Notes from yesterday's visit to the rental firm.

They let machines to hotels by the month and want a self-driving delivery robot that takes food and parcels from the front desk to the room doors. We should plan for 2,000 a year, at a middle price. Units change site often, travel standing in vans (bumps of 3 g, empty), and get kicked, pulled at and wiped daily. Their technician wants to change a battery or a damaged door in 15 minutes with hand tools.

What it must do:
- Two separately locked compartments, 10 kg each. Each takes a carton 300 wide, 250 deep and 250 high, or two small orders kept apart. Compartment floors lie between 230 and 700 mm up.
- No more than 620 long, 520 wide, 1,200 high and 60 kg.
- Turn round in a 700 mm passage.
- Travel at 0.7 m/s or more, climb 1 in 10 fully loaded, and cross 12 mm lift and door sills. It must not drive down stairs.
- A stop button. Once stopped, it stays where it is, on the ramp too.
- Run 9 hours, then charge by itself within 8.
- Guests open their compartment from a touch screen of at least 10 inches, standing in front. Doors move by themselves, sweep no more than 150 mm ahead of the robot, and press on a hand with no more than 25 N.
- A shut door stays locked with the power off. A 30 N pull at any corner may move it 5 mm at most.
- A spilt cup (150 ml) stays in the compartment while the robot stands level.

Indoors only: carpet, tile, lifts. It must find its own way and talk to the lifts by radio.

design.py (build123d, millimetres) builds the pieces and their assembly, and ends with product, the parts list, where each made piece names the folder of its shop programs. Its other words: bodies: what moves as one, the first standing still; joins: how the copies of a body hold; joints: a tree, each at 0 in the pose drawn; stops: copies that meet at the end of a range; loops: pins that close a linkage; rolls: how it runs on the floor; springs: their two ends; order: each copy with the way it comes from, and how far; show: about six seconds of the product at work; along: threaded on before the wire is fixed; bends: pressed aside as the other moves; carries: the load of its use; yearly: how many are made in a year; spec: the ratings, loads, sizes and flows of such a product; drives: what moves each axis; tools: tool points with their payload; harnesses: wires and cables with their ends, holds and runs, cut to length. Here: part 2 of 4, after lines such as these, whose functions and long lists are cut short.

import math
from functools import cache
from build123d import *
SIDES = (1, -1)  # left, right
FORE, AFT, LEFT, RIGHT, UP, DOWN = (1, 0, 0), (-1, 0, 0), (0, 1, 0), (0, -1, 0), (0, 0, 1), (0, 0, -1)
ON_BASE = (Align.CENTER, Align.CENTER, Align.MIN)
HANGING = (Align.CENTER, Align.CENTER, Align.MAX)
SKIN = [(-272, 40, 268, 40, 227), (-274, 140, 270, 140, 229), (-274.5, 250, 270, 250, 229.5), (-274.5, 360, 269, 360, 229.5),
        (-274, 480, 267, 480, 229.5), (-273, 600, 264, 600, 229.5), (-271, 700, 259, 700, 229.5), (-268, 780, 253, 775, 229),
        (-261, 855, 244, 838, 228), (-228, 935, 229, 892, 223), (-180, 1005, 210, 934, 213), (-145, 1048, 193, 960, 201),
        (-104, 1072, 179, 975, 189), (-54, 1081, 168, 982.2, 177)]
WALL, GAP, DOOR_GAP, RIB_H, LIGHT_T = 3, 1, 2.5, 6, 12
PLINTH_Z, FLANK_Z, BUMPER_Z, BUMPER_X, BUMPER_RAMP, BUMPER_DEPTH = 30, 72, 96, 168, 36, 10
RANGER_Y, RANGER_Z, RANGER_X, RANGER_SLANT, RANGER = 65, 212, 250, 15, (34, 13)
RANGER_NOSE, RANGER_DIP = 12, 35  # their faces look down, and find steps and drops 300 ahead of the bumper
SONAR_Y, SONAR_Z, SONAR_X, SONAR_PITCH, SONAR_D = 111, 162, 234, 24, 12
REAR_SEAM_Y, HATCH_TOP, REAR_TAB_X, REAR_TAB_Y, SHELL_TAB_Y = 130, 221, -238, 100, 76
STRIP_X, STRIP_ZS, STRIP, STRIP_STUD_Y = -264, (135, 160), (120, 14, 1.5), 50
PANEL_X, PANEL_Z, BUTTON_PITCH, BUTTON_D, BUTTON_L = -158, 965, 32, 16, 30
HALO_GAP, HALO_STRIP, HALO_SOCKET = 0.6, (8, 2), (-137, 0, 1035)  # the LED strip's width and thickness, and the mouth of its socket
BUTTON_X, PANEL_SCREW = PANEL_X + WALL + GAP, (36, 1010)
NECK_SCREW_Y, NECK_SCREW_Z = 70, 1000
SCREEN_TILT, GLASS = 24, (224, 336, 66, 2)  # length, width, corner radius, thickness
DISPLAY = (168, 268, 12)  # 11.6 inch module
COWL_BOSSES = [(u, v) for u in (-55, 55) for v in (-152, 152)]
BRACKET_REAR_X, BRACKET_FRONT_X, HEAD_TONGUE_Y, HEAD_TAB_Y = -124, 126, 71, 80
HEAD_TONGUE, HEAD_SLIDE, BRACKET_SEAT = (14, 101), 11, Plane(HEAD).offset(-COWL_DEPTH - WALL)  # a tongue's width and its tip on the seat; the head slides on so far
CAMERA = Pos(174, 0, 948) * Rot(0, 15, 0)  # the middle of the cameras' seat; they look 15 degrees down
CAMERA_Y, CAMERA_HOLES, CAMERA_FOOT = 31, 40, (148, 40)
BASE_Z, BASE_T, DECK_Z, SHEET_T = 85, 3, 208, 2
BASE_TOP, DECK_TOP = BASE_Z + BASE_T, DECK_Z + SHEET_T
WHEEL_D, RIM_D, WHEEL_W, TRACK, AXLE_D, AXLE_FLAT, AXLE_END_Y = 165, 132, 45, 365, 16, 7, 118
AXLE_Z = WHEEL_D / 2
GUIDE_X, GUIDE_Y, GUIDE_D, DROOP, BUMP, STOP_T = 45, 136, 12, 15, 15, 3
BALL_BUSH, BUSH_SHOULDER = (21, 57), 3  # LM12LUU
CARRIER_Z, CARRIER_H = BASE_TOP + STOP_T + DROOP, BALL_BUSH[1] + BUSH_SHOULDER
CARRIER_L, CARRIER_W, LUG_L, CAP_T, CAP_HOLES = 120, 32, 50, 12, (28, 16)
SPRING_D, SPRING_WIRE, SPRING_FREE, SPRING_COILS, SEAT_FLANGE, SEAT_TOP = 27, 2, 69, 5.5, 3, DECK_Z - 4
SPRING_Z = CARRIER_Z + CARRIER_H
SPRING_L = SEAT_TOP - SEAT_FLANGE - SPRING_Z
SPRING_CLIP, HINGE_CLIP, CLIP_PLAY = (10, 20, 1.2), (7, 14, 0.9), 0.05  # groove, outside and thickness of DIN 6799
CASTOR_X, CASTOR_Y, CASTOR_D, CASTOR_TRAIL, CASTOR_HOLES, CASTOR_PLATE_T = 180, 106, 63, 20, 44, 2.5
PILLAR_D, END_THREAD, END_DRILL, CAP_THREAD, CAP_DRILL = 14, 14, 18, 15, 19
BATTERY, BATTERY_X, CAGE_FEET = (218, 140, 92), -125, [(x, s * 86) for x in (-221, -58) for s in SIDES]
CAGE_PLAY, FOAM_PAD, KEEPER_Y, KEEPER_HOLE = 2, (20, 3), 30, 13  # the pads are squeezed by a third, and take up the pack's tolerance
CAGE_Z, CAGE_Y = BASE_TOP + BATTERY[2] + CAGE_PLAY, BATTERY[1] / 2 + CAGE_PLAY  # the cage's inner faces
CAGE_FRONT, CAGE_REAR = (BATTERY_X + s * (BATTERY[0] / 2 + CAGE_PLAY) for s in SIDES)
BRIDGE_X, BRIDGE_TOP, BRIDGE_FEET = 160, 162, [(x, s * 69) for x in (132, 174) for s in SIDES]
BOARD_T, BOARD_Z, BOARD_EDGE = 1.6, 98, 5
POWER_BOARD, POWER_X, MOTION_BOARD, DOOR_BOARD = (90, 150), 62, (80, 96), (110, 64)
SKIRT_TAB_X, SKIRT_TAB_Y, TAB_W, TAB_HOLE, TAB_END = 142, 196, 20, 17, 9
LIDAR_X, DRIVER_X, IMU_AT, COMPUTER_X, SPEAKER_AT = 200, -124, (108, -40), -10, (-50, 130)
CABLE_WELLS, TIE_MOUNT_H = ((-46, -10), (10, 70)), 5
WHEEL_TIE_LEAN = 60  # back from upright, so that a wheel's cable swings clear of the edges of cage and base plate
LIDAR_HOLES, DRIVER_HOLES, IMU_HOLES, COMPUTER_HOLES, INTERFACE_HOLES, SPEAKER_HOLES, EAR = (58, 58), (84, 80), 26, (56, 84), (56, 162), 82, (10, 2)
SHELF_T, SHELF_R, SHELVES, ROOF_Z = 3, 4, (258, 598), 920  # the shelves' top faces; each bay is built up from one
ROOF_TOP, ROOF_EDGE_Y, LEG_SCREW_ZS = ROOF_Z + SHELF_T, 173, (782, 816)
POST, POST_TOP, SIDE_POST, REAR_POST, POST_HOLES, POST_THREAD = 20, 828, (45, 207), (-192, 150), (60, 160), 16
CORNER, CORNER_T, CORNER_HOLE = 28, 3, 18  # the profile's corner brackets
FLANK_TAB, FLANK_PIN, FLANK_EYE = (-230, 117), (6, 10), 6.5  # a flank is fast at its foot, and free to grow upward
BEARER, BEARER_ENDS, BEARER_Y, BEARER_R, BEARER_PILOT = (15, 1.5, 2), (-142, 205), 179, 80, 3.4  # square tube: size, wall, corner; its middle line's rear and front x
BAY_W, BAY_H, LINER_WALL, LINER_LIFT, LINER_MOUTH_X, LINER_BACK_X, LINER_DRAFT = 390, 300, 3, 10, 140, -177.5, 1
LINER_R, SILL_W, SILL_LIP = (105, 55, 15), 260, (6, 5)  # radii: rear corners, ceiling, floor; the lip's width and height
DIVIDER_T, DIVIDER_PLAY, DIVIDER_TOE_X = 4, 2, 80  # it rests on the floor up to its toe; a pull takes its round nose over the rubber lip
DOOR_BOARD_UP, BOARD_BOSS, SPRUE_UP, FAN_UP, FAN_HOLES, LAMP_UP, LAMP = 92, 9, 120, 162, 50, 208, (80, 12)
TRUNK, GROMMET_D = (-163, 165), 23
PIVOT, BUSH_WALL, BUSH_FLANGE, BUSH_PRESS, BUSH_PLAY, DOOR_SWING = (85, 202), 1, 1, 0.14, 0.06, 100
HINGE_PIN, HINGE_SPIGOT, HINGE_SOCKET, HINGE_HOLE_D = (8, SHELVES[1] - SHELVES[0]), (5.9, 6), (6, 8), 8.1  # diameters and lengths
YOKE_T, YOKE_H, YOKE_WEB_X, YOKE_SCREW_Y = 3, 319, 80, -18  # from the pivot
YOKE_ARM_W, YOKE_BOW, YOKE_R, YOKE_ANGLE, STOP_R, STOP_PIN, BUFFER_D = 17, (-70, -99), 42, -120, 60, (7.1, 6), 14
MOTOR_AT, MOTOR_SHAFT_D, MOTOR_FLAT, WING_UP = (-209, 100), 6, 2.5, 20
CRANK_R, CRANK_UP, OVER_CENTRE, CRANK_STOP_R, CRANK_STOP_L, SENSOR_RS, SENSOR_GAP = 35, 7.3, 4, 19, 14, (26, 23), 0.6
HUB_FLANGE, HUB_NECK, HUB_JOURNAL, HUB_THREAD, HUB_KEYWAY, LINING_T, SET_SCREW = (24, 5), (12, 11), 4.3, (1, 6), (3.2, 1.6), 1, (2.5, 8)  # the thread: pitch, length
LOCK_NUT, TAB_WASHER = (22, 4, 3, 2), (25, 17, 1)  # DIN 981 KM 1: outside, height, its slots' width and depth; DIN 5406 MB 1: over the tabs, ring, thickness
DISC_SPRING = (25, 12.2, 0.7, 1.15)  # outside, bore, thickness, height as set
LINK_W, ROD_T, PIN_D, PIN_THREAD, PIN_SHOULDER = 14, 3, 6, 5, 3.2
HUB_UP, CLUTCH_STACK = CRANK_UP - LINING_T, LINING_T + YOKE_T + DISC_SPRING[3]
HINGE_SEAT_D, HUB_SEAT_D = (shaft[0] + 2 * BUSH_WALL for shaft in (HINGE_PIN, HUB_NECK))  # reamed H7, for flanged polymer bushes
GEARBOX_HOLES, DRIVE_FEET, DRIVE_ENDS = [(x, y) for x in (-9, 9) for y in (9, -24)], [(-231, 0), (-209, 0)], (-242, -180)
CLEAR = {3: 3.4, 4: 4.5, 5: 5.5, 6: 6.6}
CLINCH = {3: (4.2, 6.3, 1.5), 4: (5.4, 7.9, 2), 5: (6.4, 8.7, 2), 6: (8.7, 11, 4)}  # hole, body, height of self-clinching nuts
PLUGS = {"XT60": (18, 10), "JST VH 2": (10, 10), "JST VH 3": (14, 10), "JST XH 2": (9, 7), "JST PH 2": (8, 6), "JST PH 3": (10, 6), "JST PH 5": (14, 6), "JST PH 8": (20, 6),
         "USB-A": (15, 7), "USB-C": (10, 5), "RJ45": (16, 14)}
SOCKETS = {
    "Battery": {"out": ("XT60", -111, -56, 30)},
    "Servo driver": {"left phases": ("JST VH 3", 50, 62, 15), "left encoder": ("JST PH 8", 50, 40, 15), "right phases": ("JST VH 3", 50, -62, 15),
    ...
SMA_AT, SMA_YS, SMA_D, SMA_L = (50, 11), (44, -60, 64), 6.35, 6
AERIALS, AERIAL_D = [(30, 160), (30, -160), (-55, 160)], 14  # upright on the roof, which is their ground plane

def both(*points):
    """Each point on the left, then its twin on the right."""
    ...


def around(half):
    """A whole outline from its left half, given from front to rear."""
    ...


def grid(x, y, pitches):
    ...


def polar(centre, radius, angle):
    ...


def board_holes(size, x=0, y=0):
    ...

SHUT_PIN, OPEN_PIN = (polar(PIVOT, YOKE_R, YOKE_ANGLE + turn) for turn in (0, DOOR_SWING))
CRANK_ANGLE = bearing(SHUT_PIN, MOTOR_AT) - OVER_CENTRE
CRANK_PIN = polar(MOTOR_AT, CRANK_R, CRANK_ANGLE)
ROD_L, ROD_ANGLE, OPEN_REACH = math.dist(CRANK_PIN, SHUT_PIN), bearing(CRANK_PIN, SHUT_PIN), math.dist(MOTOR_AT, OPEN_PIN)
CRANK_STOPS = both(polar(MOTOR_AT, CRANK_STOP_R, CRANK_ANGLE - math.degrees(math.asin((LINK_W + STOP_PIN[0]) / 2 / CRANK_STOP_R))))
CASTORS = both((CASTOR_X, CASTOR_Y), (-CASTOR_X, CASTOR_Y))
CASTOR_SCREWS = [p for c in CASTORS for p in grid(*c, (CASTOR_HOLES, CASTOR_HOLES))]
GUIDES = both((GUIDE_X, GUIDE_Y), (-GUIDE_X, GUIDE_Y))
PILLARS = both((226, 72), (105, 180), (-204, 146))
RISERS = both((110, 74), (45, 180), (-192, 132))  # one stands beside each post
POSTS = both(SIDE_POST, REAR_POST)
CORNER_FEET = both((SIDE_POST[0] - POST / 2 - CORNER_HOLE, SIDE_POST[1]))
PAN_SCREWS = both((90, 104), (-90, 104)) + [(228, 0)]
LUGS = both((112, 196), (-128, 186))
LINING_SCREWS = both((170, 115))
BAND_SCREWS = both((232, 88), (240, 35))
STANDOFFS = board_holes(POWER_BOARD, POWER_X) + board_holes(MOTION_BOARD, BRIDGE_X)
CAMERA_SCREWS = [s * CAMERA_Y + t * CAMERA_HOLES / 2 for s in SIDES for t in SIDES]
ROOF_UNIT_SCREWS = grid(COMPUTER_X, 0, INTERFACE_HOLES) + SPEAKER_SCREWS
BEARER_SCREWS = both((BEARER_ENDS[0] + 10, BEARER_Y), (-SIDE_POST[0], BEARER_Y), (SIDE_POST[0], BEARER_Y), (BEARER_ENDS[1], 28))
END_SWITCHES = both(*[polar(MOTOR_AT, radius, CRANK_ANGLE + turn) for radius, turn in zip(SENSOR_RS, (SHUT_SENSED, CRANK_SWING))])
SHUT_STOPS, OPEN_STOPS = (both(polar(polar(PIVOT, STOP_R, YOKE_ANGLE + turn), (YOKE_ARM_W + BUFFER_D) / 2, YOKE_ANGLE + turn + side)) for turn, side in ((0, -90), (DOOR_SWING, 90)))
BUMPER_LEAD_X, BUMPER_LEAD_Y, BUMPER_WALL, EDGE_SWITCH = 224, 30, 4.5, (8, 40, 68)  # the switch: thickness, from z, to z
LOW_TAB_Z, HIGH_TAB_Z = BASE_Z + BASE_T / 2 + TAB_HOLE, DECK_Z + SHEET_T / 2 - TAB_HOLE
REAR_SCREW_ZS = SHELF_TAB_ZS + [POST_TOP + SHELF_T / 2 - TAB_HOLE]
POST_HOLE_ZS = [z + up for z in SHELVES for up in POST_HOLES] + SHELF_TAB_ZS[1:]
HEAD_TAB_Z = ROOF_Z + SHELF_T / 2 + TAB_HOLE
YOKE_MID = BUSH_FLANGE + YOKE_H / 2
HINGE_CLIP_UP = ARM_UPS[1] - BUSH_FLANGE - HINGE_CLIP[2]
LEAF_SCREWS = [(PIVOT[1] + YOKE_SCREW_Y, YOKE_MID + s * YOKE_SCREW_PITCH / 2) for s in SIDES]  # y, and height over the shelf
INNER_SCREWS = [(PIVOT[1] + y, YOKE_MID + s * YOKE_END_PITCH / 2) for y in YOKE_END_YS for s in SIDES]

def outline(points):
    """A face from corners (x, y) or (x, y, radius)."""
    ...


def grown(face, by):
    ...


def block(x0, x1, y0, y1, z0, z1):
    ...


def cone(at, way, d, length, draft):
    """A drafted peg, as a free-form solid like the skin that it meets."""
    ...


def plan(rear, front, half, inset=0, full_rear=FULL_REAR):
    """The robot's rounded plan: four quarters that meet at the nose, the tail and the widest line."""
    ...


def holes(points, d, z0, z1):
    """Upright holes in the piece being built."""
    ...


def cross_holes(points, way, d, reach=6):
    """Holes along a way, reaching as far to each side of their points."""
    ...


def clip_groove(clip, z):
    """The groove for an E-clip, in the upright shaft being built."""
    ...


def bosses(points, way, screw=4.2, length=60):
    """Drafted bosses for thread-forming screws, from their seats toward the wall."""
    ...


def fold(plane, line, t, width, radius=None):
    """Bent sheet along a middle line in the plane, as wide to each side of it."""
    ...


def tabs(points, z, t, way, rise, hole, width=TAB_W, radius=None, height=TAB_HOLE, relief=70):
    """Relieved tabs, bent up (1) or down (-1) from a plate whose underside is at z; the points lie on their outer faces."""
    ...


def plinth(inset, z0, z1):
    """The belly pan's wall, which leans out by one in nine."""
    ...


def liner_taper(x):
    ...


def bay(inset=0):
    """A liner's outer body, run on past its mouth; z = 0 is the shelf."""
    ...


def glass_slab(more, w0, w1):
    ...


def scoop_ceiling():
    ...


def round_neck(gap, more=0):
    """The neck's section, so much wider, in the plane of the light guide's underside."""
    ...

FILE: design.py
def carrier_profile():
    """The carrier seen along the axle, which is its origin."""
    low, high, foot = CARRIER_Z - AXLE_Z, SPRING_Z - AXLE_Z, 1 - AXLE_FLAT
    half = [(LUG_L / 2, foot, 2), (LUG_L / 2, low, 7), (CARRIER_L / 2, low, 2), (CARRIER_L / 2, high, 2)]
    with BuildSketch() as profile:
        add(outline(half + [(-x, z, r) for x, z, r in half[::-1]]))
        with Locations((0, -AXLE_D / 2)):
            SlotCenterToCenter(AXLE_D, AXLE_D, rotation=90, mode=Mode.SUBTRACT)
    return profile.face()


def make_wheel_carrier():
    with BuildPart() as carrier:
        extrude(Plane.XZ * carrier_profile(), CARRIER_W / 2, both=True)
        holes([(s * GUIDE_X, 0) for s in SIDES], GUIDE_D + 1, 0, SPRING_Z)
        holes([(s * GUIDE_X, 0) for s in SIDES], BALL_BUSH[0], 0, SPRING_Z - BUSH_SHOULDER - AXLE_Z)  # H7, for LM12LUU
        holes(grid(0, 0, CAP_HOLES), 4.2, -AXLE_FLAT, 1 - AXLE_FLAT + CAP_DRILL)
        holes(grid(0, 0, CAP_HOLES), 5, -AXLE_FLAT, 1 - AXLE_FLAT + CAP_THREAD)
    return carrier.part


def make_axle_cap():
    """Bears on the axle's flat, and so takes the motor's torque. Its screws get 4 N m; at 6 kN each it bends with 160 MPa."""
    with BuildPart() as cap:
        with BuildSketch():
            RectangleRounded(LUG_L, CARRIER_W, 3)
        extrude(amount=CAP_T)
        holes(grid(0, 0, CAP_HOLES), CLEAR[5], 0, CAP_T)
    return cap.part


def make_spring_seat():
    """The upper end block of a guide: it seats the spring, and its nose is the bump stop. An E-clip holds it down, so the deck goes on and off unloaded."""
    length = SEAT_TOP - SPRING_Z - STOP_T - BUMP
    with BuildPart() as seat:
        with BuildSketch(Plane.XZ):
            Polygon((6.1, 0), (14.5, 0), (14.4, -SEAT_FLANGE), (10.4, -SEAT_FLANGE), (9.6, -length), (6.6, -length), align=None)
        revolve()
    return seat.part


def ring(outside, bore, height):
    with BuildPart() as piece:
        with BuildSketch():
            Circle(outside / 2)
            Circle(bore / 2, mode=Mode.SUBTRACT)
        extrude(amount=height)
    return piece.part


def make_stop_ring():
    return ring(22, GUIDE_D + 0.5, STOP_T)  # the upper ones also centre the springs on the carrier


def make_spring():
    return ring(SPRING_D, SPRING_D - 2 * SPRING_WIRE, SPRING_L)


def hat(half_top, half_feet, z_feet, z_top):
    """The middle line of a top-hat section, from the undersides of its feet and its top."""
    low, high = z_feet + SHEET_T / 2, z_top + SHEET_T / 2
    return [(-half_feet, low), (-half_top, low), (-half_top, high), (half_top, high), (half_top, low), (half_feet, low)]


def make_battery_cage():
    """A tunnel on the base plate. The battery slides in from the rear, up to the front tab."""
    with BuildPart() as cage:
        fold(Plane.YZ.offset(BATTERY_X), hat(CAGE_Y + SHEET_T / 2, 95, BASE_TOP, CAGE_Z), SHEET_T, CAGE_FRONT - CAGE_REAR - 12)
        holes(CAGE_FEET, CLEAR[4], BASE_TOP, BASE_TOP + SHEET_T)
        with Locations((-CASTOR_X, 0, BASE_TOP)):
            Box(CASTOR_HOLES + 16, 200, 4 * SHEET_T, align=ON_BASE, mode=Mode.SUBTRACT)  # over the castors' nuts
        tabs([(CAGE_FRONT + SHEET_T, 0)], CAGE_Z, SHEET_T, FORE, -1, None, width=30)
        tabs(both((CAGE_REAR, KEEPER_Y)), CAGE_Z, SHEET_T, AFT, 1, CLINCH[4][0], height=KEEPER_HOLE)
        with BuildSketch(Plane.XY.offset(CAGE_Z)):
            with Locations((BATTERY_X, 0)), GridLocations(84, 0, 2, 1):
                RectangleRounded(66, 96, 10)
        extrude(amount=SHEET_T, mode=Mode.SUBTRACT)
    return cage.part


def make_battery_keeper():
    with BuildPart() as keeper:
        with BuildSketch():
            with Locations((0, -25)):
                RectangleRounded(2 * KEEPER_Y + 20, 66, 5)
        extrude(amount=SHEET_T)
        holes([(s * KEEPER_Y, 0) for s in SIDES], CLEAR[4], 0, SHEET_T)
    return keeper.part


def make_computer_bridge():
    with BuildPart() as bridge:
        fold(Plane.YZ.offset(BRIDGE_X), hat(56, 76, BASE_TOP, BRIDGE_TOP - SHEET_T), SHEET_T, 74)
        holes(BRIDGE_FEET, CLINCH[4][0], BASE_TOP, BASE_TOP + SHEET_T)
        holes(grid(BRIDGE_X, 0, COMPUTER_HOLES), CLEAR[3], BRIDGE_TOP - SHEET_T, BRIDGE_TOP)
    return bridge.part


def make_charging_strip():
    with BuildPart() as strip:
        with BuildSketch():
            SlotOverall(*STRIP[:2])
        extrude(amount=STRIP[2])
        holes([(s * STRIP_STUD_Y, 0) for s in SIDES], 4, 0, STRIP[2])
    return strip.part


def bare_board(size):
    with BuildPart() as board:
        with BuildSketch():
            Rectangle(*size)
        extrude(amount=BOARD_T)
        holes(board_holes(size), 3.2, 0, BOARD_T)
    return board.part


def make_power_board():
    return bare_board(POWER_BOARD)


def make_motion_board():
    return bare_board(MOTION_BOARD)


def make_door_board():
    return bare_board(DOOR_BOARD)


# ---------------------------------------------------------------- Cabinet

def post_outline():
    """20 x 20 profile, slot 6."""
    quarter = [(10, -10), (10, -3), (8.2, -3), (8.2, -5.5), (6.6, -5.5), (4, -2.9), (4, 2.9), (6.6, 5.5), (8.2, 5.5), (8.2, 3), (10, 3)]
    return [(c * x - s * y, s * x + c * y) for c, s in ((1, 0), (0, 1), (-1, 0), (0, -1)) for x, y in quarter]


def make_post():
    with BuildPart() as post:
        extrude(Pos(0, 0, SHELVES[0]) * outline(post_outline()), POST_TOP - SHELVES[0])
        holes([(0, 0)], 4.2, SHELVES[0], POST_TOP)
        holes([(0, 0)], 5, SHELVES[0], SHELVES[0] + POST_THREAD)
        holes([(0, 0)], 5, POST_TOP - POST_THREAD, POST_TOP)
        cross_holes([(0, 0, z) for z in POST_HOLE_ZS], LEFT, CLEAR[5], POST)
    return post.part


def shelf_plate(top, row):
    z = top - SHELF_T
    with BuildPart() as shelf:
        extrude(Pos(0, 0, z) * Face(plan(*row[::2], 7)), SHELF_T, dir=UP)
        tabs(both((REAR_TAB_X, SHELL_TAB_Y), FLANK_TAB), z, SHELF_T, AFT, -1, CLINCH[4][0], radius=SHELF_R)
        holes(both(TRUNK), GROMMET_D, z, top)
        holes(DRIVE_FEET, CLINCH[4][0], z, top)
        holes(SHUT_STOPS + OPEN_STOPS, STOP_PIN[0], z, top)
        holes(both(MOTOR_AT), HUB_SEAT_D, z, top)  # one plate holds the centres of hinges and cranks
    return shelf.part


def make_lower_shelf():
    z, top = SHELVES[0] - SHELF_T, SHELVES[0]
    with BuildPart() as shelf:
        add(shelf_plate(top, SKIN[2]))
        holes(RISERS, CLEAR[6], z, top)
        holes(POSTS, CLEAR[5], z, top)
        holes(CORNER_FEET, CLINCH[4][0], z, top)
        holes(both(PIVOT), HINGE_SOCKET[0], z, top)
    return shelf.part


def make_middle_shelf():
    z, top = SHELVES[1] - SHELF_T, SHELVES[1]
    with BuildPart() as shelf:
        add(shelf_plate(top, SKIN[5]))
        for s in SIDES:
            tabs([(x, s * (y - POST / 2)) for x, y in (SIDE_POST, REAR_POST)], z, SHELF_T, (0, s, 0), -1, CLINCH[5][0], radius=SHELF_R)
        holes(BAND_SCREWS, CLINCH[4][0], z, top)
        holes(BEARER_SCREWS, CLEAR[4], z, top)
        holes(both(PIVOT), HINGE_HOLE_D, z, top)
    return shelf.part


def make_shelf_bearer():
    """A hoop of square tube under the middle shelf. It carries the overhanging sill back to the posts."""
    (size, wall, corner), (rear, front) = BEARER, BEARER_ENDS
    z = SHELVES[1] - SHELF_T - size / 2
    with BuildPart() as bearer:
        with BuildLine(Plane.XY.offset(z)):
            FilletPolyline(*around([(rear, BEARER_Y), (front, BEARER_Y)]), radius=BEARER_R)
        with BuildSketch(Plane((rear, BEARER_Y, z), LEFT, FORE)):
            RectangleRounded(size, size, corner)
            RectangleRounded(size - 2 * wall, size - 2 * wall, corner - wall, mode=Mode.SUBTRACT)
        sweep()
        holes(BEARER_SCREWS, BEARER_PILOT, z, z + size)
    return bearer.part


def on_seat(x, depth=SHEET_T / 2):
    """The point (x, z) that lies so deep in the screen bracket's slanted seat."""
    origin = BRACKET_SEAT.offset(-depth).origin
    return x, origin.Z - (x - origin.X) * math.tan(math.radians(SCREEN_TILT))


def make_roof():
    """Its legs are screwed to the side posts; its tail steps down behind the upper liner to the rear posts."""
    tail_x, mid, leg_y = -182, SHELF_T / 2, SIDE_POST[1] + (POST + SHELF_T) / 2
    with BuildPart() as roof:
        ear = [(PIVOT[0] + 9, PIVOT[1] + 8.5, 8), (PIVOT[0] - 8, PIVOT[1] + 8.5, 8), (PIVOT[0] - 15, ROOF_EDGE_Y, 4)]
        extrude(Pos(0, 0, ROOF_Z) * outline(around([(203, 50, 20), (186, 122, 20), (150, 164, 20), *ear, (-70, ROOF_EDGE_Y, 30), (BRACKET_REAR_X, 135, 10)])), SHELF_T)
        fold(Plane.XZ, [(-100, ROOF_Z + mid), (-152, ROOF_Z + mid), (tail_x, 882), (tail_x, POST_TOP + mid), (-200, POST_TOP + mid)], SHELF_T, 110, SHELF_R)
        extrude(Pos(0, 0, POST_TOP) * outline(around([(tail_x - 8, 90), (tail_x, 120), (tail_x, 161, 3), (-202, 161, 5), (-233, 120, 3)])), SHELF_T)
        for s in SIDES:  # narrow above, where the yoke swings by
            hip, knee = Vector(s * (ROOF_EDGE_Y + 7), ROOF_Z + mid), Vector(s * leg_y, POST_TOP + 2)
            fold(Plane.YZ.offset(SIDE_POST[0] - 2), [(s * ROOF_EDGE_Y, hip.Y), hip, (hip + knee) / 2], SHELF_T, 36, SHELF_R)
            fold(Plane.YZ.offset(SIDE_POST[0] + 3), [(3 * hip + knee) / 4, knee, (knee.X, LEG_SCREW_ZS[0] - 10)], SHELF_T, 46, SHELF_R)
            thigh = Plane((SIDE_POST[0], knee.X, knee.Y), FORE, (0, s * (hip - knee).Y, -s * (hip - knee).X))
            add(thigh * block(-9, 9, *sorted((0, -s * 50)), -5, 5), mode=Mode.SUBTRACT)  # window for the flank's lug and its pin
            add(Pos(SIDE_POST[0], knee.X) * block(-9, 9, -5, 5, POST_TOP - 2, knee.Y + 3), mode=Mode.SUBTRACT)
        cross_holes(both(*[(SIDE_POST[0], leg_y, z) for z in LEG_SCREW_ZS]), LEFT, CLEAR[4])
        tabs(both((BRACKET_REAR_X, HEAD_TAB_Y)), ROOF_Z, SHELF_T, AFT, 1, CLINCH[4][0], radius=SHELF_R)
        sill, lintel = on_seat(BRACKET_FRONT_X + SHELF_T, SHEET_T)[1], on_seat(BRACKET_FRONT_X, -0.2)[1]
        tabs(both((BRACKET_FRONT_X, HEAD_TONGUE_Y)), ROOF_Z, SHELF_T, AFT, 1, None, width=26, radius=SHELF_R, height=36, relief=46)
        with Locations(*both((BRACKET_FRONT_X, HEAD_TONGUE_Y, sill))):
            Box(4 * SHELF_T, HEAD_TONGUE[0] + 0.6, lintel - sill, align=ON_BASE, mode=Mode.SUBTRACT)  # slots for the screen bracket's tongues
        tabs(both((REAR_TAB_X, SHELL_TAB_Y), FLANK_TAB), POST_TOP, SHELF_T, AFT, -1, CLINCH[4][0], radius=SHELF_R)
        holes(both(REAR_POST), CLEAR[5], POST_TOP, POST_TOP + SHELF_T)
        holes(both(PIVOT), HINGE_HOLE_D, ROOF_Z, ROOF_TOP)
        holes(AERIALS, CLEAR[6], ROOF_Z, ROOF_TOP)
        holes(both(CAMERA_FOOT), CLINCH[4][0], ROOF_Z, ROOF_TOP)
        holes(ROOF_UNIT_SCREWS, CLINCH[3][0], ROOF_Z, ROOF_TOP)
    return roof.part


def make_screen_bracket():
    """Its two tongues slide into the roof's front tabs, and two screws behind the neck cover hold it: these alone free the head."""
    seat, rear, (wide, tip) = BRACKET_SEAT.offset(-SHEET_T / 2), BRACKET_REAR_X - SHEET_T / 2, HEAD_TONGUE
    (x0, z0), (x1, z1) = nape = (rear, 1020), on_seat(-84)
    with BuildPart() as bracket:
        fold(Plane.XZ, [(rear, ROOF_TOP + 6), *nape, on_seat(0)], SHEET_T, 190)
        with BuildSketch(Plane(((x0 + x1) / 2, 0, (z0 + z1) / 2), LEFT, (z0 - z1, 0, x1 - x0))):
            RectangleRounded(70, 36, 8)
        extrude(amount=SHEET_T, both=True, mode=Mode.SUBTRACT)  # the halo's lead passes here
        with BuildSketch(seat):
            RectangleRounded(150, 326, 12)
            with Locations(*both((0, HEAD_TONGUE_Y))):
                add(outline(around([(tip, wide / 2 - 3), (tip - 4, wide / 2), (tip - 14, wide / 2), (70, wide + 6)])))
        extrude(amount=SHEET_T / 2, both=True)
        with BuildSketch(seat):
            RectangleRounded(100, 100, 12)
            with Locations(*COWL_BOSSES):
                Circle(CLEAR[4] / 2)
        extrude(amount=SHEET_T, both=True, mode=Mode.SUBTRACT)
        with BuildSketch(Plane.YZ.offset(rear)):
            with Locations((0, PANEL_Z + 2)):
                RectangleRounded(104, 52, 8)
        extrude(amount=SHEET_T, both=True, mode=Mode.SUBTRACT)  # the buttons pass here
        cross_holes(both((rear, HEAD_TAB_Y, HEAD_TAB_Z)), FORE, CLEAR[4])
        cross_holes(both((rear, NECK_SCREW_Y, NECK_SCREW_Z), (rear, *PANEL_SCREW)), FORE, CLINCH[4][0])
    return bracket.part


def make_button_panel():
    """Carries the buttons. Its lower flange stands against the screen bracket, and takes a blow on the stop button."""
    face, back = BUTTON_X + SHEET_T / 2, BRACKET_REAR_X - 1.5 * SHEET_T
    with BuildPart() as panel:
        fold(Plane.XZ, [(back + SHEET_T / 2, PANEL_Z - 29), (face, PANEL_Z - 29), (face, PANEL_Z + 19), (back, PANEL_Z + 35), (back, PANEL_SCREW[1] + 8)], SHEET_T, 96)
        cross_holes([(face, k * BUTTON_PITCH, PANEL_Z) for k in (-1, 0, 1)], FORE, BUTTON_D + 0.2)  # 16 mm panel holes
        cross_holes(both((back, *PANEL_SCREW)), FORE, CLEAR[4])
    return panel.part


def make_camera_bracket():
    top, middle = (CAMERA * Pos(-SHEET_T / 2, 0, 8)).position, (CAMERA * Pos(-SHEET_T / 2, 0, 0)).position
    foot = ROOF_TOP + SHEET_T / 2
    heel = middle + (top - middle) * ((foot - middle.Z) / (top.Z - middle.Z))
    with BuildPart() as bracket:
        fold(Plane.XZ, [(CAMERA_FOOT[0] - 8, foot), (heel.X, foot), (top.X, top.Z)], SHEET_T, 116)
        holes(both(CAMERA_FOOT), CLEAR[4], ROOF_TOP, ROOF_TOP + SHEET_T)
        cross_holes([(CAMERA * Pos(0, y, 0)).position for y in CAMERA_SCREWS], Plane(CAMERA).x_dir, CLEAR[3])
        add([CAMERA * block(-5, 5, s * CAMERA_Y - 9, s * CAMERA_Y + 9, -6, 10) for s in SIDES], mode=Mode.SUBTRACT)  # for the plugs
    return bracket.part


def ahead_of_mouth(less=0, narrower=0):
    """The room in front of a liner, round its sill."""
    tongue = outline(around([(270, 76), (180, SILL_W / 2, 40), (0, SILL_W / 2)]))  # the yokes pass its corners on their way in
    front, sides = (Solid.extrude(Pos(0, 0, -40) * face, (0, 0, 70)) for face in (Face(plan(*SKIN[5][::2], 7 + less)), grown(tongue, -narrower)))
    sill = front & sides
    return block(LINER_MOUTH_X - less, 400, -300, 300, -40, 400) - sill


def bay_floor(up=0):
    """The plane of a liner's floor, which falls toward the mouth by the draft."""
    return Plane(Pos(0, 0, LINER_LIFT + LINER_WALL + liner_taper(0) + up) * Rot(0, LINER_DRAFT, 0))


def liner_moulding():
    with BuildPart() as liner:
        add(bay())
        for s in SIDES:  # flat seats for the side posts
            with Locations(*[(SIDE_POST[0] + 3, s * (SIDE_POST[1] - POST / 2 - 1), up) for up in POST_HOLES]):
                Box(POST + 10, 2, 16)
        add(bay(LINER_WALL), mode=Mode.SUBTRACT)
        add(ahead_of_mouth(), mode=Mode.SUBTRACT)
        for s in SIDES:  # ribs that guide the divider's foot, with a lead-in
            y = DIVIDER_T / 2 + 0.3
            rib = [(LINER_BACK_X, y), (LINER_MOUTH_X - 20, y), (LINER_MOUTH_X, y + 1.6), (LINER_MOUTH_X, y + 2.4), (LINER_BACK_X, y + 2.4)]
            add(Solid.extrude(bay_floor(-1) * outline([(x, s * v) for x, v in rib]), (0, 0, 4)) & bay(2))
        bosses([(LINER_BACK_X - BOARD_BOSS, y, z) for y, z in board_holes(DOOR_BOARD, 0, DOOR_BOARD_UP)], FORE, 2.9, BOARD_BOSS)
        add(cone((LINER_BACK_X - BOARD_BOSS, 0, SPRUE_UP), FORE, 6.4, BOARD_BOSS, 1))
        with BuildSketch(Plane.YZ.offset(LINER_BACK_X)):
            with Locations((0, FAN_UP)):
                with GridLocations(0, 8, 1, 6):
                    SlotOverall(38, 4.5)
                with GridLocations(FAN_HOLES, FAN_HOLES, 2, 2):  # 60 mm fan
                    Circle(CLEAR[4] / 2)
            with Locations((0, LAMP_UP)):
                SlotOverall(LAMP[0] + 0.4, LAMP[1] + 0.4)
        extrude(amount=LINER_WALL, mode=Mode.SUBTRACT)
    return liner.part


def make_liner():
    with BuildPart() as liner:
        add(liner_moulding())
        cross_holes([(SIDE_POST[0], 0, up) for up in POST_HOLES], LEFT, CLEAR[5], BAY_W)
    return liner.part


def make_sill_lip():
    """A rubber rim round the floor's open edge: it keeps cans, spills and the divider in the bay."""
    width, height = SILL_LIP
    with BuildPart() as lip:
        add(ahead_of_mouth(width, width) - ahead_of_mouth())
        add(bay(LINER_WALL), mode=Mode.INTERSECT)
        split(bisect_by=bay_floor(height), keep=Keep.BOTTOM)
    return lip.part


def make_divider():
    back = LINER_BACK_X + LINER_WALL
    floor = lambda x: LINER_LIFT + LINER_WALL + liner_taper(x)
    ceiling = lambda x: LINER_LIFT + LINER_WALL + BAY_H - liner_taper(x) - DIVIDER_PLAY
    with BuildPart() as divider:
        side = [(back, floor(back), 16), (DIVIDER_TOE_X, floor(DIVIDER_TOE_X)), (252, floor(DIVIDER_TOE_X), 6), (240, 190, 300), (212, ceiling(212), 10), (back, ceiling(back), LINER_R[1])]
        extrude(Plane.XZ * outline(side), DIVIDER_T / 2, both=True)
        cross_holes([(212, 0, 160)], LEFT, 24)  # finger hole
    return divider.part


def make_hinge_yoke():
    """Two cranked arms on a web. It is alike above and below, so the right door takes it turned over."""
    pin, half = polar((0, 0), YOKE_R, YOKE_ANGLE), YOKE_H / 2
    eyes = [polar((0, 0), YOKE_ARM_W / 2, YOKE_ANGLE + s * 90) for s in SIDES]
    knees = [polar(eye, (y - eye[1]) / math.sin(math.radians(YOKE_ANGLE)), YOKE_ANGLE) for eye, y in zip(eyes, YOKE_BOW)]
    inner, outer, root = -68, -32, YOKE_WEB_X - 10
    with BuildPart() as yoke:
        arm = outline([eyes[0], (*knees[0], 5), (28, YOKE_BOW[0], 20), (root - 4, outer, 4), (root, outer), (root, inner), (root - 4, inner, 4),
                       (44, YOKE_BOW[1], 25), (*knees[1], 16), eyes[1]])
        for z in (-half, half - YOKE_T):
            extrude(Pos(0, 0, z) * arm, YOKE_T)
            with Locations((0, 0, z)):
                Cylinder(YOKE_ARM_W / 2, YOKE_T, align=ON_BASE)
        mid, web = half - YOKE_T / 2, YOKE_WEB_X - YOKE_T / 2
        for s in SIDES:
            fold(Plane.XZ.offset(-(inner + outer) / 2), [(root, s * mid), (web, s * mid), (web, s * (half - 20))], YOKE_T, outer - inner, 2 * YOKE_T)
        crank = lambda y0, y1: [(y0, half - 20), (y0, half - 28, 8), (y1, half - 76, 8), (y1, 76 - half, 8), (y0, 28 - half, 8), (y0, 20 - half)]
        extrude(Plane.YZ.offset(YOKE_WEB_X) * outline(crank(outer, YOKE_SCREW_Y + 12) + crank(inner, YOKE_SCREW_Y - 28)[::-1]), YOKE_T, dir=AFT)
        holes([(0, 0)], HINGE_SEAT_D, -half, half)
        holes([pin], PIN_THREAD, -half, half)
        cross_holes([(YOKE_WEB_X, y - PIVOT[1], up - YOKE_MID) for y, up in LEAF_SCREWS + INNER_SCREWS], FORE, CLEAR[5])
    return yoke.part


def make_hinge_pin():
    """It drops in from above the roof, through both of a yoke's bushes, and needs no tool. The lower one stands in the shelf, and the upper one in the lower one."""
    (d, length), (socket_d, socket_l) = HINGE_PIN, HINGE_SOCKET
    with BuildPart() as pin:
        Cylinder(d / 2, length, align=ON_BASE)
        Cylinder(HINGE_SPIGOT[0] / 2, HINGE_SPIGOT[1], align=HANGING)
        chamfer(pin.edges().filter_by(GeomType.CIRCLE).filter_by(lambda e: e.center().Z < -1 or e.center().Z < 1 and e.radius > socket_d / 2), 0.4)
        holes([(0, 0)], socket_d, length - socket_l, length)
        clip_groove(HINGE_CLIP, HINGE_CLIP_UP)
    return pin.part


def make_push_rod():
    """Its hook reaches round the clutch, so that the crank can pass dead centre. The right door takes it turned over."""
    with BuildPart() as rod:
        with BuildSketch():
            with Locations((ROD_L / 2, 0)):
                SlotCenterToCenter(ROD_L, LINK_W)
            add(outline([(-5, 0), (8, -36, 20), (54, -36, 30), (96, 0)]))
            SlotArc(Edge.make_circle(CRANK_R, start_angle=CRANK_ANGLE + 180 - ROD_ANGLE, end_angle=60), DISC_SPRING[0] + 2, mode=Mode.SUBTRACT)
        extrude(amount=ROD_T)
        holes([(0, 0)], PIN_THREAD, 0, ROD_T)
        holes([(ROD_L, 0)], PIN_D + 0.1, 0, ROD_T)
    return rod.part


def shaft_section(play=0):
    """The gearmotor's 6 mm D shaft; the flat looks along -y."""
    with BuildSketch() as section:
        Circle(MOTOR_SHAFT_D / 2 + play)
        with Locations((0, -MOTOR_FLAT - play - 5)):
            Rectangle(10, 10, mode=Mode.SUBTRACT)
    return section.face()


def hub_bore():
    return shaft_section(0.05)

def hub_neck():
    """The neck's section, with the keyway for the tab washer."""
    return Face(Wire.make_circle(HUB_NECK[0] / 2)) - Pos(0, -HUB_NECK[0] / 2) * Face.make_rect(HUB_KEYWAY[0], 2 * HUB_KEYWAY[1])


def make_clutch_hub():
    """A lock nut on its neck (M12 x 1) sets the disc spring that presses the crank onto the lining on its flange, whose top is z = 0. Its journal runs in a bush in the shelf."""
    with BuildPart() as hub:
        Cylinder(HUB_FLANGE[0] / 2, HUB_FLANGE[1], align=HANGING)
        Cylinder(HUB_NECK[0] / 2, HUB_FLANGE[1] + HUB_JOURNAL, align=HANGING)
        Cylinder(HUB_NECK[0] / 2, HUB_NECK[1], align=ON_BASE)
        chamfer([hub.edges().sort_by(Axis.Z)[k] for k in (0, -1)], 0.5)
        extrude(Face(Wire.make_circle(HUB_FLANGE[0] / 2)) - hub_neck(), HUB_NECK[1], dir=UP, mode=Mode.SUBTRACT)
        extrude(hub_bore(), HUB_NECK[1], both=True, mode=Mode.SUBTRACT)
        cross_holes([(0, -HUB_FLANGE[0] / 2, -HUB_FLANGE[1] / 2)], LEFT, SET_SCREW[0], HUB_FLANGE[0] / 2)
    return hub.part


def make_crank():
    with BuildPart() as crank:
        with BuildSketch():
            Circle(DISC_SPRING[0] / 2 + 0.5)
            with Locations((CRANK_R / 2, 0)):
                SlotCenterToCenter(CRANK_R, LINK_W)
        extrude(amount=YOKE_T)
        holes([(0, 0)], HUB_NECK[0] + 0.1, 0, YOKE_T)
        holes([(CRANK_R, 0)], PIN_D + 0.1, 0, YOKE_T)
    return crank.part


def make_door_buffer():
    return ring(BUFFER_D, STOP_PIN[0], STOP_T)


def make_drive_bracket():
    """Carries a bay's two door motors, crank stops and end switches; z = 0 is the shelf. The hubs in their bushes locate it."""
    with BuildPart() as bracket:
        fold(Plane.YZ.offset(sum(DRIVE_ENDS) / 2), hat(22, 118, WING_UP, 0), SHEET_T, DRIVE_ENDS[1] - DRIVE_ENDS[0])
        holes(both(CRANK_PIN), 11, 0, 30)  # the rods' pins go in here
        holes(CRANK_STOPS, STOP_PIN[0], 0, 30)
        holes(DRIVE_FEET, CLEAR[4], 0, SHEET_T)
        holes(both(MOTOR_AT), 11, 0, 30)
        holes(both(*[(MOTOR_AT[0] + x, MOTOR_AT[1] + y) for x, y in GEARBOX_HOLES]), CLEAR[3], 0, 30)
        holes(END_SWITCHES, 5, 0, 30)  # M5 x 0.5
    return bracket.part


# ---------------------------------------------------------------- Bought parts

def machine_screw(d, length, cap=False):
    """ISO 7380, or ISO 4762 with a cap head."""
    head, height = ({4: 7, 5: 8.5}[d], d) if cap else ({3: 5.7, 4: 7.6, 5: 9.5, 6: 10.5}[d], 0.55 * d)
    with BuildPart() as screw:
        with BuildSketch(Plane.XZ):
            Polygon((0, -length), (d / 2, -length), (d / 2, 0), (head / 2, 0), (head / 2, height * (0.9 if cap else 0.3)), (head * (0.45 if cap else 0.25), height), (0, height), align=None)
        revolve()
        with BuildSketch(Plane.XY.offset(height)):
            RegularPolygon(d * (0.46 if cap else 0.36), 6)
        extrude(amount=-0.55 * height, mode=Mode.SUBTRACT)
    return screw.part


def tapping_screw(d, length):
    with BuildPart() as screw:
        with BuildSketch(Plane.XZ):
            Polygon((0, -length), (0.1 * d, -length), (d / 2, 0.8 * d - length), (d / 2, 0), (0.95 * d, 0), (0.95 * d, 0.48 * d), (0.62 * d, 0.83 * d), (0, 0.83 * d), align=None)
        revolve()
    return screw.part


def set_screw(d, length):
    with BuildPart() as screw:
        Cylinder(d / 2, length, align=HANGING)
    return screw.part


def hex_nut(d, flats, height):
    with BuildPart() as nut:
        with BuildSketch():
            RegularPolygon(flats / 2, 6, major_radius=False)
            Circle(d / 2, mode=Mode.SUBTRACT)
        extrude(amount=height)
    return nut.part


def sleeve(bore, *steps):
    """A round part from steps (diameter, from z, to z)."""
    with BuildPart() as piece:
        for d, z0, z1 in steps:
            with Locations((0, 0, z0)):
                Cylinder(d / 2, z1 - z0, align=ON_BASE)
        if bore:
            holes([(0, 0)], bore, -100, 100)
    return piece.part


def make_disc_spring():
    outside, bore, t, height = DISC_SPRING  # DIN 2093 C 25; 0.45 below its free height it presses with 515 N; the nut sets 330 to 600 N, until the crank slips at 2 N m
    land = 1  # its rounded bearing edges
    with BuildPart() as spring:
        with BuildSketch(Plane.XZ):
            Polygon((bore / 2, -height), (bore / 2 + land, -height), (outside / 2, -t), (outside / 2, 0), (outside / 2 - land, 0), (bore / 2, t - height), align=None)
        revolve()
    return spring.part


def make_clutch_nut():
    outside, height, slot_w, slot_depth = LOCK_NUT
    with BuildPart() as nut:
        add(ring(outside, HUB_NECK[0], height))
        with PolarLocations(outside / 2, 4):
            Box(2 * slot_depth, slot_w, height, align=ON_BASE, mode=Mode.SUBTRACT)
    return nut.part


def make_clutch_washer():
    """Its inner tab lies in the hub's keyway, and an outer one is bent up into a slot of the nut."""
    (outside, rim, t), tab_w = TAB_WASHER, LOCK_NUT[2] - 0.2
    with BuildPart() as washer:
        with BuildSketch():
            with PolarLocations(rim / 2, 8, 40, 320):
                Rectangle(outside - rim, tab_w)
            Circle(rim / 2)
            Circle(HUB_NECK[0] / 2 + 0.05, mode=Mode.SUBTRACT)
            with Locations((0, -HUB_NECK[0] / 2), (rim / 2, 0)):
                Rectangle(3, tab_w)
        extrude(amount=t)
        with Locations((LOCK_NUT[0] / 2 - LOCK_NUT[3] + 0.7 * t, 0)):
            Box(t, tab_w, LOCK_NUT[1], align=ON_BASE)
    return washer.part


def e_clip(groove, outside, t):
    with BuildPart() as clip:
        with BuildSketch():
            Circle(outside / 2)
            Circle(groove / 2, mode=Mode.SUBTRACT)
            with Locations((outside / 2, 0)):
                Rectangle(outside, 0.85 * groove, mode=Mode.SUBTRACT)
        extrude(amount=t)
    return clip.part


def shoulder_screw(d, length, size, thread_l, head):
    """The shoulder stands on z = 0."""
    with BuildPart() as screw:
        add(sleeve(0, (size, -thread_l, 0), (d, 0, length), (head[0], length, length + head[1])))
        with BuildSketch(Plane.XY.offset(length + head[1])):
            RegularPolygon(d / 4, 6, major_radius=False)
        extrude(amount=-head[1], mode=Mode.SUBTRACT)
    return screw.part


def plain_bush(shaft):
    """Drawn as sold: pressing it into a 3 mm sheet closes its bore to the running play."""
    return sleeve(shaft + BUSH_PLAY + BUSH_PRESS, (shaft + 2 * BUSH_WALL + BUSH_PRESS, -3, 0), (shaft + 7, 0, BUSH_FLANGE))


def make_corner_bracket():
    """Its corner is the origin; it stands behind the post."""
    with BuildPart() as bracket:
        extrude(Plane.XZ * outline([(0, 0), (0, CORNER), (-CORNER_T, CORNER), (-CORNER, CORNER_T), (-CORNER, 0)]), POST / 2, both=True)
        add(block(-CORNER, -CORNER_T, 2.5 - POST / 2, POST / 2 - 2.5, CORNER_T, CORNER), mode=Mode.SUBTRACT)
        holes([(-CORNER_HOLE, 0)], CLEAR[4], 0, CORNER_T)
        cross_holes([(0, 0, CORNER_HOLE)], FORE, CLEAR[4])
    return bracket.part


def make_slot_nut():
    """For slot 6; z = 0 is the post's face, and it slides along x."""
    with BuildPart() as nut:
        extrude(Plane.ZY * outline(around([(-0.6, 2.8), (-1.8, 2.8), (-1.8, 5.1), (-3.3, 5.1), (-5.3, 3.1)])), 5, both=True)
        holes([(0, 0)], 4, -6, 0)
    return nut.part


def make_foam_pad():
    with BuildPart() as pad:
        Box(FOAM_PAD[0], *FOAM_PAD, align=ON_BASE)
    return pad.part


def clinch_nut(d):
    shank, body, height = CLINCH[d]
    return sleeve(d, (shank, -0.9, 0), (body, 0, height))


def make_hub_stator():
    """Axle, bearings and stator of a hub motor. The wheel's middle is the origin, and the axle points to -y."""
    end, shoulder = TRACK / 2 - AXLE_END_Y, TRACK / 2 - GUIDE_Y - CARRIER_W / 2
    with BuildPart() as stator:
        with BuildSketch():
            Polygon((0, 19), (17.5, 19), (17.5, 12), (52, 12), (52, -12), (17.5, -12), (17.5, -19), (11, -19), (11, -shoulder), (AXLE_D / 2, -shoulder), (AXLE_D / 2, -end), (0, -end), align=None)
        revolve(axis=Axis.Y)
        add(block(-10, 10, -end, -shoulder, -10, -AXLE_FLAT), mode=Mode.SUBTRACT)
    return stator.part


def make_hub_rotor():
    half = WHEEL_W / 2
    with BuildPart() as rotor:
        with BuildSketch():
            Polygon((0, half), (26, half), (30, 18), (56, 18), (60, half), (RIM_D / 2, half), (RIM_D / 2, -half), (60, -half), (56, -18), (30, -18), (26, -half), (11.2, -half),
                    (11.2, -19.1), (17.55, -19.1), (17.55, -13), (52.5, -13), (52.5, 13), (17.55, 13), (17.55, 19.1), (0, 19.1), align=None)
        revolve(axis=Axis.Y)
    return rotor.part


def make_tyre():
    half = WHEEL_W / 2
    with BuildPart() as tyre:
        with BuildSketch():
            add(outline([(RIM_D / 2, -half), (WHEEL_D / 2, -half, 8), (WHEEL_D / 2, half, 8), (RIM_D / 2, half)]))
            with Locations((WHEEL_D / 2, -7), (WHEEL_D / 2, 7)):
                Rectangle(4, 2.5, mode=Mode.SUBTRACT)
        revolve(axis=Axis.Y)
    return tyre.part


def make_castor_plate():
    with BuildPart() as plate:
        with BuildSketch(Plane.XY.offset(BASE_Z)):
            RectangleRounded(58, 58, 6)
        extrude(amount=-CASTOR_PLATE_T)
        add(sleeve(0, (42, 76, BASE_Z), (10, 69, 76), (16, 68, 69.9)))
        holes(grid(0, 0, (CASTOR_HOLES, CASTOR_HOLES)), CLEAR[6], 70, BASE_Z)
    return plate.part


def make_castor_fork():
    axle = (-CASTOR_TRAIL, CASTOR_D / 2)
    with BuildPart() as fork:
        add(sleeve(10.1, (44, 70, 76)))
        cheek = outline([(15, 71), (-16, 71), (axle[0] - 10, axle[1] - 8, 6), (axle[0] + 7, axle[1] - 8, 6)])
        for y in (-15, 12.5):
            extrude(Plane.XZ.offset(y) * cheek, 2.5)
        with Locations((axle[0], 0, axle[1])):
            Cylinder(4, 33, rotation=(90, 0, 0))
    return fork.part


def make_castor_wheel():
    with BuildPart() as wheel:
        revolve(outline(around([(CASTOR_D / 2, 12, 6), (22, 12), (20, 7), (10, 7), (8, 12.4), (4.05, 12.4)])), Axis.Y)
    return wheel.part


def make_door_motor():
    """A worm gearmotor with its encoder. It stands on z = 0, and its can points to -y."""
    with BuildPart() as motor:
        with BuildSketch():
            with Locations((0, -8)):
                RectangleRounded(32, 46, 3)
        extrude(amount=25)
        with BuildSketch(Plane.XZ.offset(31)):
            with Locations((0, 12.7)):
                Circle(12.2)
        extrude(amount=41)
        add(block(-8, 8, -71, -64, 20, 28))
        holes(GEARBOX_HOLES, 3, 0, 6)
        holes([(0, 0)], MOTOR_SHAFT_D + 0.06, 0, 20)
    return motor.part


def make_door_motor_shaft():
    with BuildPart() as shaft:
        Cylinder(MOTOR_SHAFT_D / 2, 20, align=ON_BASE)
        Cylinder(MOTOR_SHAFT_D / 2, WING_UP + SHEET_T - HUB_UP - HUB_NECK[1], align=HANGING)  # the hub goes on up to the end of the flat
        extrude(shaft_section(), -WING_UP)
    return shaft.part


def cased_unit(size, screws=(), fins=0, sockets=(), ears=()):
    """A bought box on z = 0 with M3 holes in its underside or ears for M3 screws, cooling fins, and sockets (x, y, z, width, height) in its ends."""
    length, width, height = size
    with BuildPart() as unit:
        with BuildSketch():
            RectangleRounded(length, width, 4)
        extrude(amount=height)
        if fins:
            with Locations((0, 0, height)), GridLocations(0, (width - 10) / fins, 1, fins):
                Box(length, 5, 5, align=HANGING, mode=Mode.SUBTRACT)
        if screws:
            holes(screws, 3, 0, 6)
        for x, y in ears:
            root = (x, 0) if y else (0, 0)
            with BuildSketch():
                SlotCenterPoint(root, (x, y), EAR[0])
            extrude(amount=EAR[1])
        if ears:
            holes(ears, CLEAR[3], 0, EAR[1])
        for x, y, z, wide, high in sockets:
            with Locations((x - math.copysign(2, x), y, z)):
                Box(4, wide, high)
    return unit.part


def sockets(unit):
    return [(x, y, z, *PLUGS[plug]) for plug, x, y, z in SOCKETS[unit].values()]


def make_battery():
    with BuildPart() as battery:
        add(cased_unit(BATTERY, sockets=sockets("Battery")))
        fillet(battery.edges().group_by(Axis.Z)[-1], 3)
    return battery.part


def make_servo_driver():
    return cased_unit((97, 150, 31), grid(0, 0, DRIVER_HOLES), 14, sockets("Servo driver"))


def make_navigation_computer():
    return cased_unit((90, 112, 36), grid(0, 0, COMPUTER_HOLES), 11, sockets("Navigation computer"))


def make_interface_computer():
    with BuildPart() as computer:
        add(cased_unit((100, 150, 26), (), 14, sockets("Interface computer"), grid(0, 0, INTERFACE_HOLES)))
        add([Solid.make_cylinder(SMA_D / 2, SMA_L, Plane((SMA_AT[0], y, SMA_AT[1]), z_dir=FORE)) for y in SMA_YS])
    return computer.part


def make_aerial():
    with BuildPart() as aerial:
        Cone(4.8, 3.8, 48, align=ON_BASE)
        add(sleeve(0, (6, -8, 0), (AERIAL_D, 0, 12)))
    return aerial.part


def make_inertial_unit():
    return cased_unit((24, 36, 12), [(0, s * IMU_HOLES / 2) for s in SIDES])


def make_speaker():
    with BuildPart() as speaker:
        add(cased_unit((70, 31, 17), ears=[(s * SPEAKER_HOLES / 2, 0) for s in SIDES]))
        with BuildSketch(Plane.XY.offset(17)):
            SlotOverall(40, 22)
        extrude(amount=-3, taper=45, mode=Mode.SUBTRACT)
    return speaker.part


def make_lidar():
    with BuildPart() as lidar:
        with BuildSketch():
            RectangleRounded(77, 77, 14)
        extrude(amount=19)
        Cylinder(34, 40, align=ON_BASE)
        fillet(lidar.edges().sort_by(Axis.Z)[-1], 3)
        holes(grid(0, 0, LIDAR_HOLES), 3, 0, 6)
    return lidar.part


def make_stereo_camera():
    with BuildPart() as camera:
        with BuildSketch(Plane.YZ):
            RectangleRounded(60, 16, 5)
        extrude(amount=14)
        with BuildSketch(Plane.YZ.offset(14)):
            with GridLocations(20, 0, 3, 1):
                Circle(5)
        extrude(amount=2)
        cross_holes([(0, s * CAMERA_HOLES / 2, 0) for s in SIDES], FORE, 3)
    return camera.part


def make_sonar():
    with BuildPart() as sonar:
        Box(44, 20, 7, align=HANGING)
        with GridLocations(SONAR_PITCH, 0, 2, 1):
            Cylinder(SONAR_D / 2, 11, align=ON_BASE)
    return sonar.part


def flanged_lens(size, height, back):
    with BuildPart() as lens:
        with BuildSketch():
            SlotOverall(*size)
        extrude(amount=height)
        with BuildSketch():
            SlotOverall(size[0] + 6, size[1] + 6)
        extrude(amount=-back)
    return lens.part


def make_ranger():
    with BuildPart() as ranger:
        add(flanged_lens(RANGER, 2 * RANGER_NOSE, 6))
        split(bisect_by=Plane(Pos(0, 0, RANGER_NOSE) * Rot(RANGER_DIP, 0, 0)), keep=Keep.BOTTOM)
    return ranger.part


def make_halo_lamp():
    (width, thick), up = HALO_STRIP, scoop_ceiling().z_dir
    with BuildPart() as strip:
        extrude(Pos(up * (LIGHT_T - width) / 2) * round_neck(HALO_GAP + thick, -2), width, dir=up)
        extrude(round_neck(HALO_GAP), LIGHT_T, dir=up, mode=Mode.SUBTRACT)
        with BuildSketch(Plane(HALO_SOCKET, LEFT, AFT)):
            Rectangle(6, 4.5)
        extrude(amount=8.2)
    return strip.part


def make_fan():
    with BuildPart() as fan:
        with BuildSketch():
            RectangleRounded(60, 60, 4)
            Circle(28, mode=Mode.SUBTRACT)
            Circle(13)
            with PolarLocations(20, 7):
                Rectangle(20, 5, rotation=25)
        extrude(amount=15)
        holes(grid(0, 0, (FAN_HOLES, FAN_HOLES)), 3.3, 0, 15)
    return fan.part


def make_cover_glass():
    with BuildPart() as glass:
        add(glass_slab(0, -GLASS[3], 0))
    return glass.part


def make_display():
    with BuildPart() as display:
        Box(*DISPLAY, align=HANGING)
        with Locations((0, 0, -DISPLAY[2])):
            Box(70, 60, 12, align=HANGING)  # its driver
    return display.part


def make_switch_strip():
    with BuildPart() as strip:
        add(plinth(BUMPER_DEPTH - EDGE_SWITCH[0], *EDGE_SWITCH[1:]) & block(BUMPER_X + 12, 300, -300, 300, 0, 100))
        add(plinth(BUMPER_DEPTH, 20, 110), mode=Mode.SUBTRACT)
    return strip.part


def make_tie_mount():
    with BuildPart() as mount:
        Box(19, 19, 1.5, align=ON_BASE)
        Box(10, 6, TIE_MOUNT_H, align=ON_BASE)
        add(block(-3, 3, -3, 3, 1.5, 3.5), mode=Mode.SUBTRACT)
    return mount.part


# ---------------------------------------------------------------- Where every copy sits

def level(points, *heights):
    return [(x, y, z) for z in heights for x, y in points]


def seats(points, way=UP):
    """Places whose z axis, the way a screw's head looks, points that way."""
    return [Plane(p, x_dir=LEFT if abs(Vector(way).X) > 0.9 else None, z_dir=way).location for p in points]


def sideways(points, out):
    """The same for points on both sides, looking outward (1) or inward (-1)."""
    return [seats([p], (0, math.copysign(1, p[1]) * out, 0))[0] for p in both(*points)]


def spots(points):
    return [Pos(*p) for p in points]


LEAVES = [(f"{storey} {hand}", z, s) for storey, z in zip(("lower", "upper"), SHELVES) for hand, s in zip(("left", "right"), SIDES)]
HUBS = [Pos(0, s * TRACK / 2, AXLE_Z) * Rot(0, 0, 90 - 90 * s) for s in SIDES]
YOKES = [Pos(PIVOT[0], s * PIVOT[1], z + YOKE_MID) * Rot(90 - 90 * s, 0, 0) for _, z, s in LEAVES]
CRANKS = [Pos(MOTOR_AT[0], s * MOTOR_AT[1], z + CRANK_UP) * Rot(0, 0, s * CRANK_ANGLE) for _, z, s in LEAVES]
CLUTCHES = [Pos(MOTOR_AT[0], s * MOTOR_AT[1], z + HUB_UP) * Rot(0, 0, -90) for _, z, s in LEAVES]  # the flats and set screws look aft
ARM_TOPS = [z + BUSH_FLANGE + YOKE_T for z in SHELVES]
YOKE_PINS, CRANK_PINS = level(both(SHUT_PIN), *ARM_TOPS), level(both(CRANK_PIN), *[z + CRANK_UP + YOKE_T - PIN_SHOULDER for z in SHELVES])  # the rod hangs on the crank by its pin's head
CAP_Z = AXLE_Z - AXLE_FLAT - CAP_T
KEEPER = (CAGE_REAR, KEEPER_Y, CAGE_Z + SHEET_T / 2 + KEEPER_HOLE)
DOOR_BOARD_X = LINER_BACK_X - BOARD_BOSS
TERMINAL_X = STRIP_X + WALL + 3.2  # the ring terminals lie between two nuts
LOW_SHELF_Z, MID_SHELF_Z = (z - SHELF_T for z in SHELVES)
TIES = {  # cable tie mounts: what carries each, its place, the way it looks and the way the cable runs
    "lidar": ("Deck-1", (112, 16, DECK_TOP), UP, FORE), "drive": ("Deck-1", (0, 6, DECK_TOP), UP, FORE), "can": ("Deck-1", (0, -16, DECK_TOP), UP, FORE),
    "roof": ("Roof-1", (-108, -90, ROOF_TOP), UP, LEFT), "supply": ("Roof-1", (-108, 10, ROOF_TOP), UP, LEFT), "link": ("Liner-1", (LINER_BACK_X, 66, SHELVES[0] + 175), AFT, UP)}
for hand, s in zip(("left", "right"), SIDES):
    TIES[hand + " wheel"] = ("Battery cage-1", (-34, s * (CAGE_Y + SHEET_T), 163), (0, s, 0), tuple(Vector(UP).rotate(Axis.Y, -WHEEL_TIE_LEAN)))
    TIES[hand + " cage front"] = ("Battery cage-1", (-60, s * 58, CAGE_Z + SHEET_T), UP, FORE)
    TIES[hand + " cage rear"] = ("Battery cage-1", (-190, s * 58, CAGE_Z + SHEET_T), UP, FORE)
    TIES[hand + " well"] = ("Deck-1", (0, s * 110, DECK_TOP), UP, FORE)
    TIES[hand + " trunk"] = ("Deck-1", (-110, s * 150, DECK_TOP), UP, FORE)
COUPLER_AT, COUPLER = (-76, -178, DECK_TOP), (32, 18, 18)
TAB_NUTS = [seats(both((REAR_TAB_X + SHELF_T, SHELL_TAB_Y, z), (FLANK_TAB[0] + SHELF_T, FLANK_TAB[1], z)), FORE) for z in REAR_SCREW_ZS]

AT = {
    "Tie mount": [Plane(at, along, normal).location for _, at, normal, along in TIES.values()],
    "Base nut": seats(level(PAN_SCREWS + LUGS, BASE_TOP)) + seats(level(CAGE_FEET, BASE_Z), DOWN) + seats(both((REAR_TAB_X + BASE_T, REAR_TAB_Y, LOW_TAB_Z)), FORE)
    + sideways([(SKIRT_TAB_X, SKIRT_TAB_Y - BASE_T, LOW_TAB_Z)], -1),
    "Castor nut": seats(level(CASTOR_SCREWS, BASE_TOP)),
    "Standoff": seats(level(STANDOFFS, BASE_TOP)),
    "Standoff screw": seats(level(STANDOFFS, BASE_Z), DOWN),
    "Castor plate": spots(CASTORS),
    "Castor fork": spots(CASTORS),
    "Castor wheel": spots((x - CASTOR_TRAIL, y, CASTOR_D / 2) for x, y in CASTORS),
    "Castor screw": seats(level(CASTOR_SCREWS, BASE_Z - CASTOR_PLATE_T), DOWN),
    "Pillar": spots(level(PILLARS, BASE_TOP)),
    "Guide": spots(level(GUIDES, BASE_TOP)),
    "Base screw": seats(level(PILLARS + GUIDES, BASE_Z), DOWN),
    "Hub stator": HUBS,
    "Hub rotor": HUBS,
    "Tyre": HUBS,
    "Wheel carrier": spots(both((0, GUIDE_Y, AXLE_Z))),
    "Axle cap": spots(both((0, GUIDE_Y, CAP_Z))),
    "Axle screw": seats(level(both(*grid(0, GUIDE_Y, CAP_HOLES)), CAP_Z), DOWN),
    "Guide bush": seats(level(GUIDES, CARRIER_Z), DOWN),
    "Stop ring": spots(level(GUIDES, BASE_TOP, SPRING_Z)),
    "Spring": spots(level(GUIDES, SPRING_Z)),
    "Spring seat": spots(level(GUIDES, SEAT_TOP)),
    "Spring clip": spots(level(GUIDES, SEAT_TOP)),
    "Battery": [Pos(BATTERY_X, 0, BASE_TOP)],
    "Battery pad": seats([(CAGE_REAR, 0, CAGE_Z - 24)], FORE) + seats([(CAGE_FRONT, 0, CAGE_Z - 15)], AFT) + seats([(BATTERY_X + s * 90, 0, CAGE_Z) for s in SIDES], DOWN)
    + sideways([(BATTERY_X + s * 80, CAGE_Y, BASE_TOP + BATTERY[2] / 2) for s in SIDES], -1),
    "Cage screw": seats(level(CAGE_FEET, BASE_TOP + SHEET_T)),
    "Cage nut": seats(both((KEEPER[0] + SHEET_T, *KEEPER[1:])), FORE),
    "Battery keeper": [Pos(KEEPER[0] - SHEET_T, 0, KEEPER[2]) * Plane.YZ.location],
    "Keeper screw": seats(both((KEEPER[0] - SHEET_T, *KEEPER[1:])), AFT),
    "Power board": [Pos(POWER_X, 0, BOARD_Z)],
    "Motion board": [Pos(BRIDGE_X, 0, BOARD_Z)],
    "Board screw": seats(level(STANDOFFS, BOARD_Z + BOARD_T)),
    "Navigation computer": [Pos(BRIDGE_X, 0, BRIDGE_TOP)],
    "Computer screw": seats(level(grid(BRIDGE_X, 0, COMPUTER_HOLES), BRIDGE_TOP - SHEET_T), DOWN),
    "Bridge nut": seats(level(BRIDGE_FEET, BASE_TOP + SHEET_T)),
    "Bridge screw": seats(level(BRIDGE_FEET, BASE_Z), DOWN),
    "Deck nut": seats(level(LINING_SCREWS, DECK_Z), DOWN) + seats(both((REAR_TAB_X + SHEET_T, REAR_TAB_Y, HIGH_TAB_Z)), FORE) + sideways([(SKIRT_TAB_X, SKIRT_TAB_Y - SHEET_T, HIGH_TAB_Z)], -1),
    "Riser": spots(level(RISERS, DECK_TOP)),
    "Riser screw": seats(level(RISERS, DECK_Z), DOWN),
    "Lidar": [Pos(LIDAR_X, 0, DECK_TOP)],
    "Servo driver": [Pos(DRIVER_X, 0, DECK_TOP)],
    "Inertial unit": [Pos(*IMU_AT, DECK_TOP)],
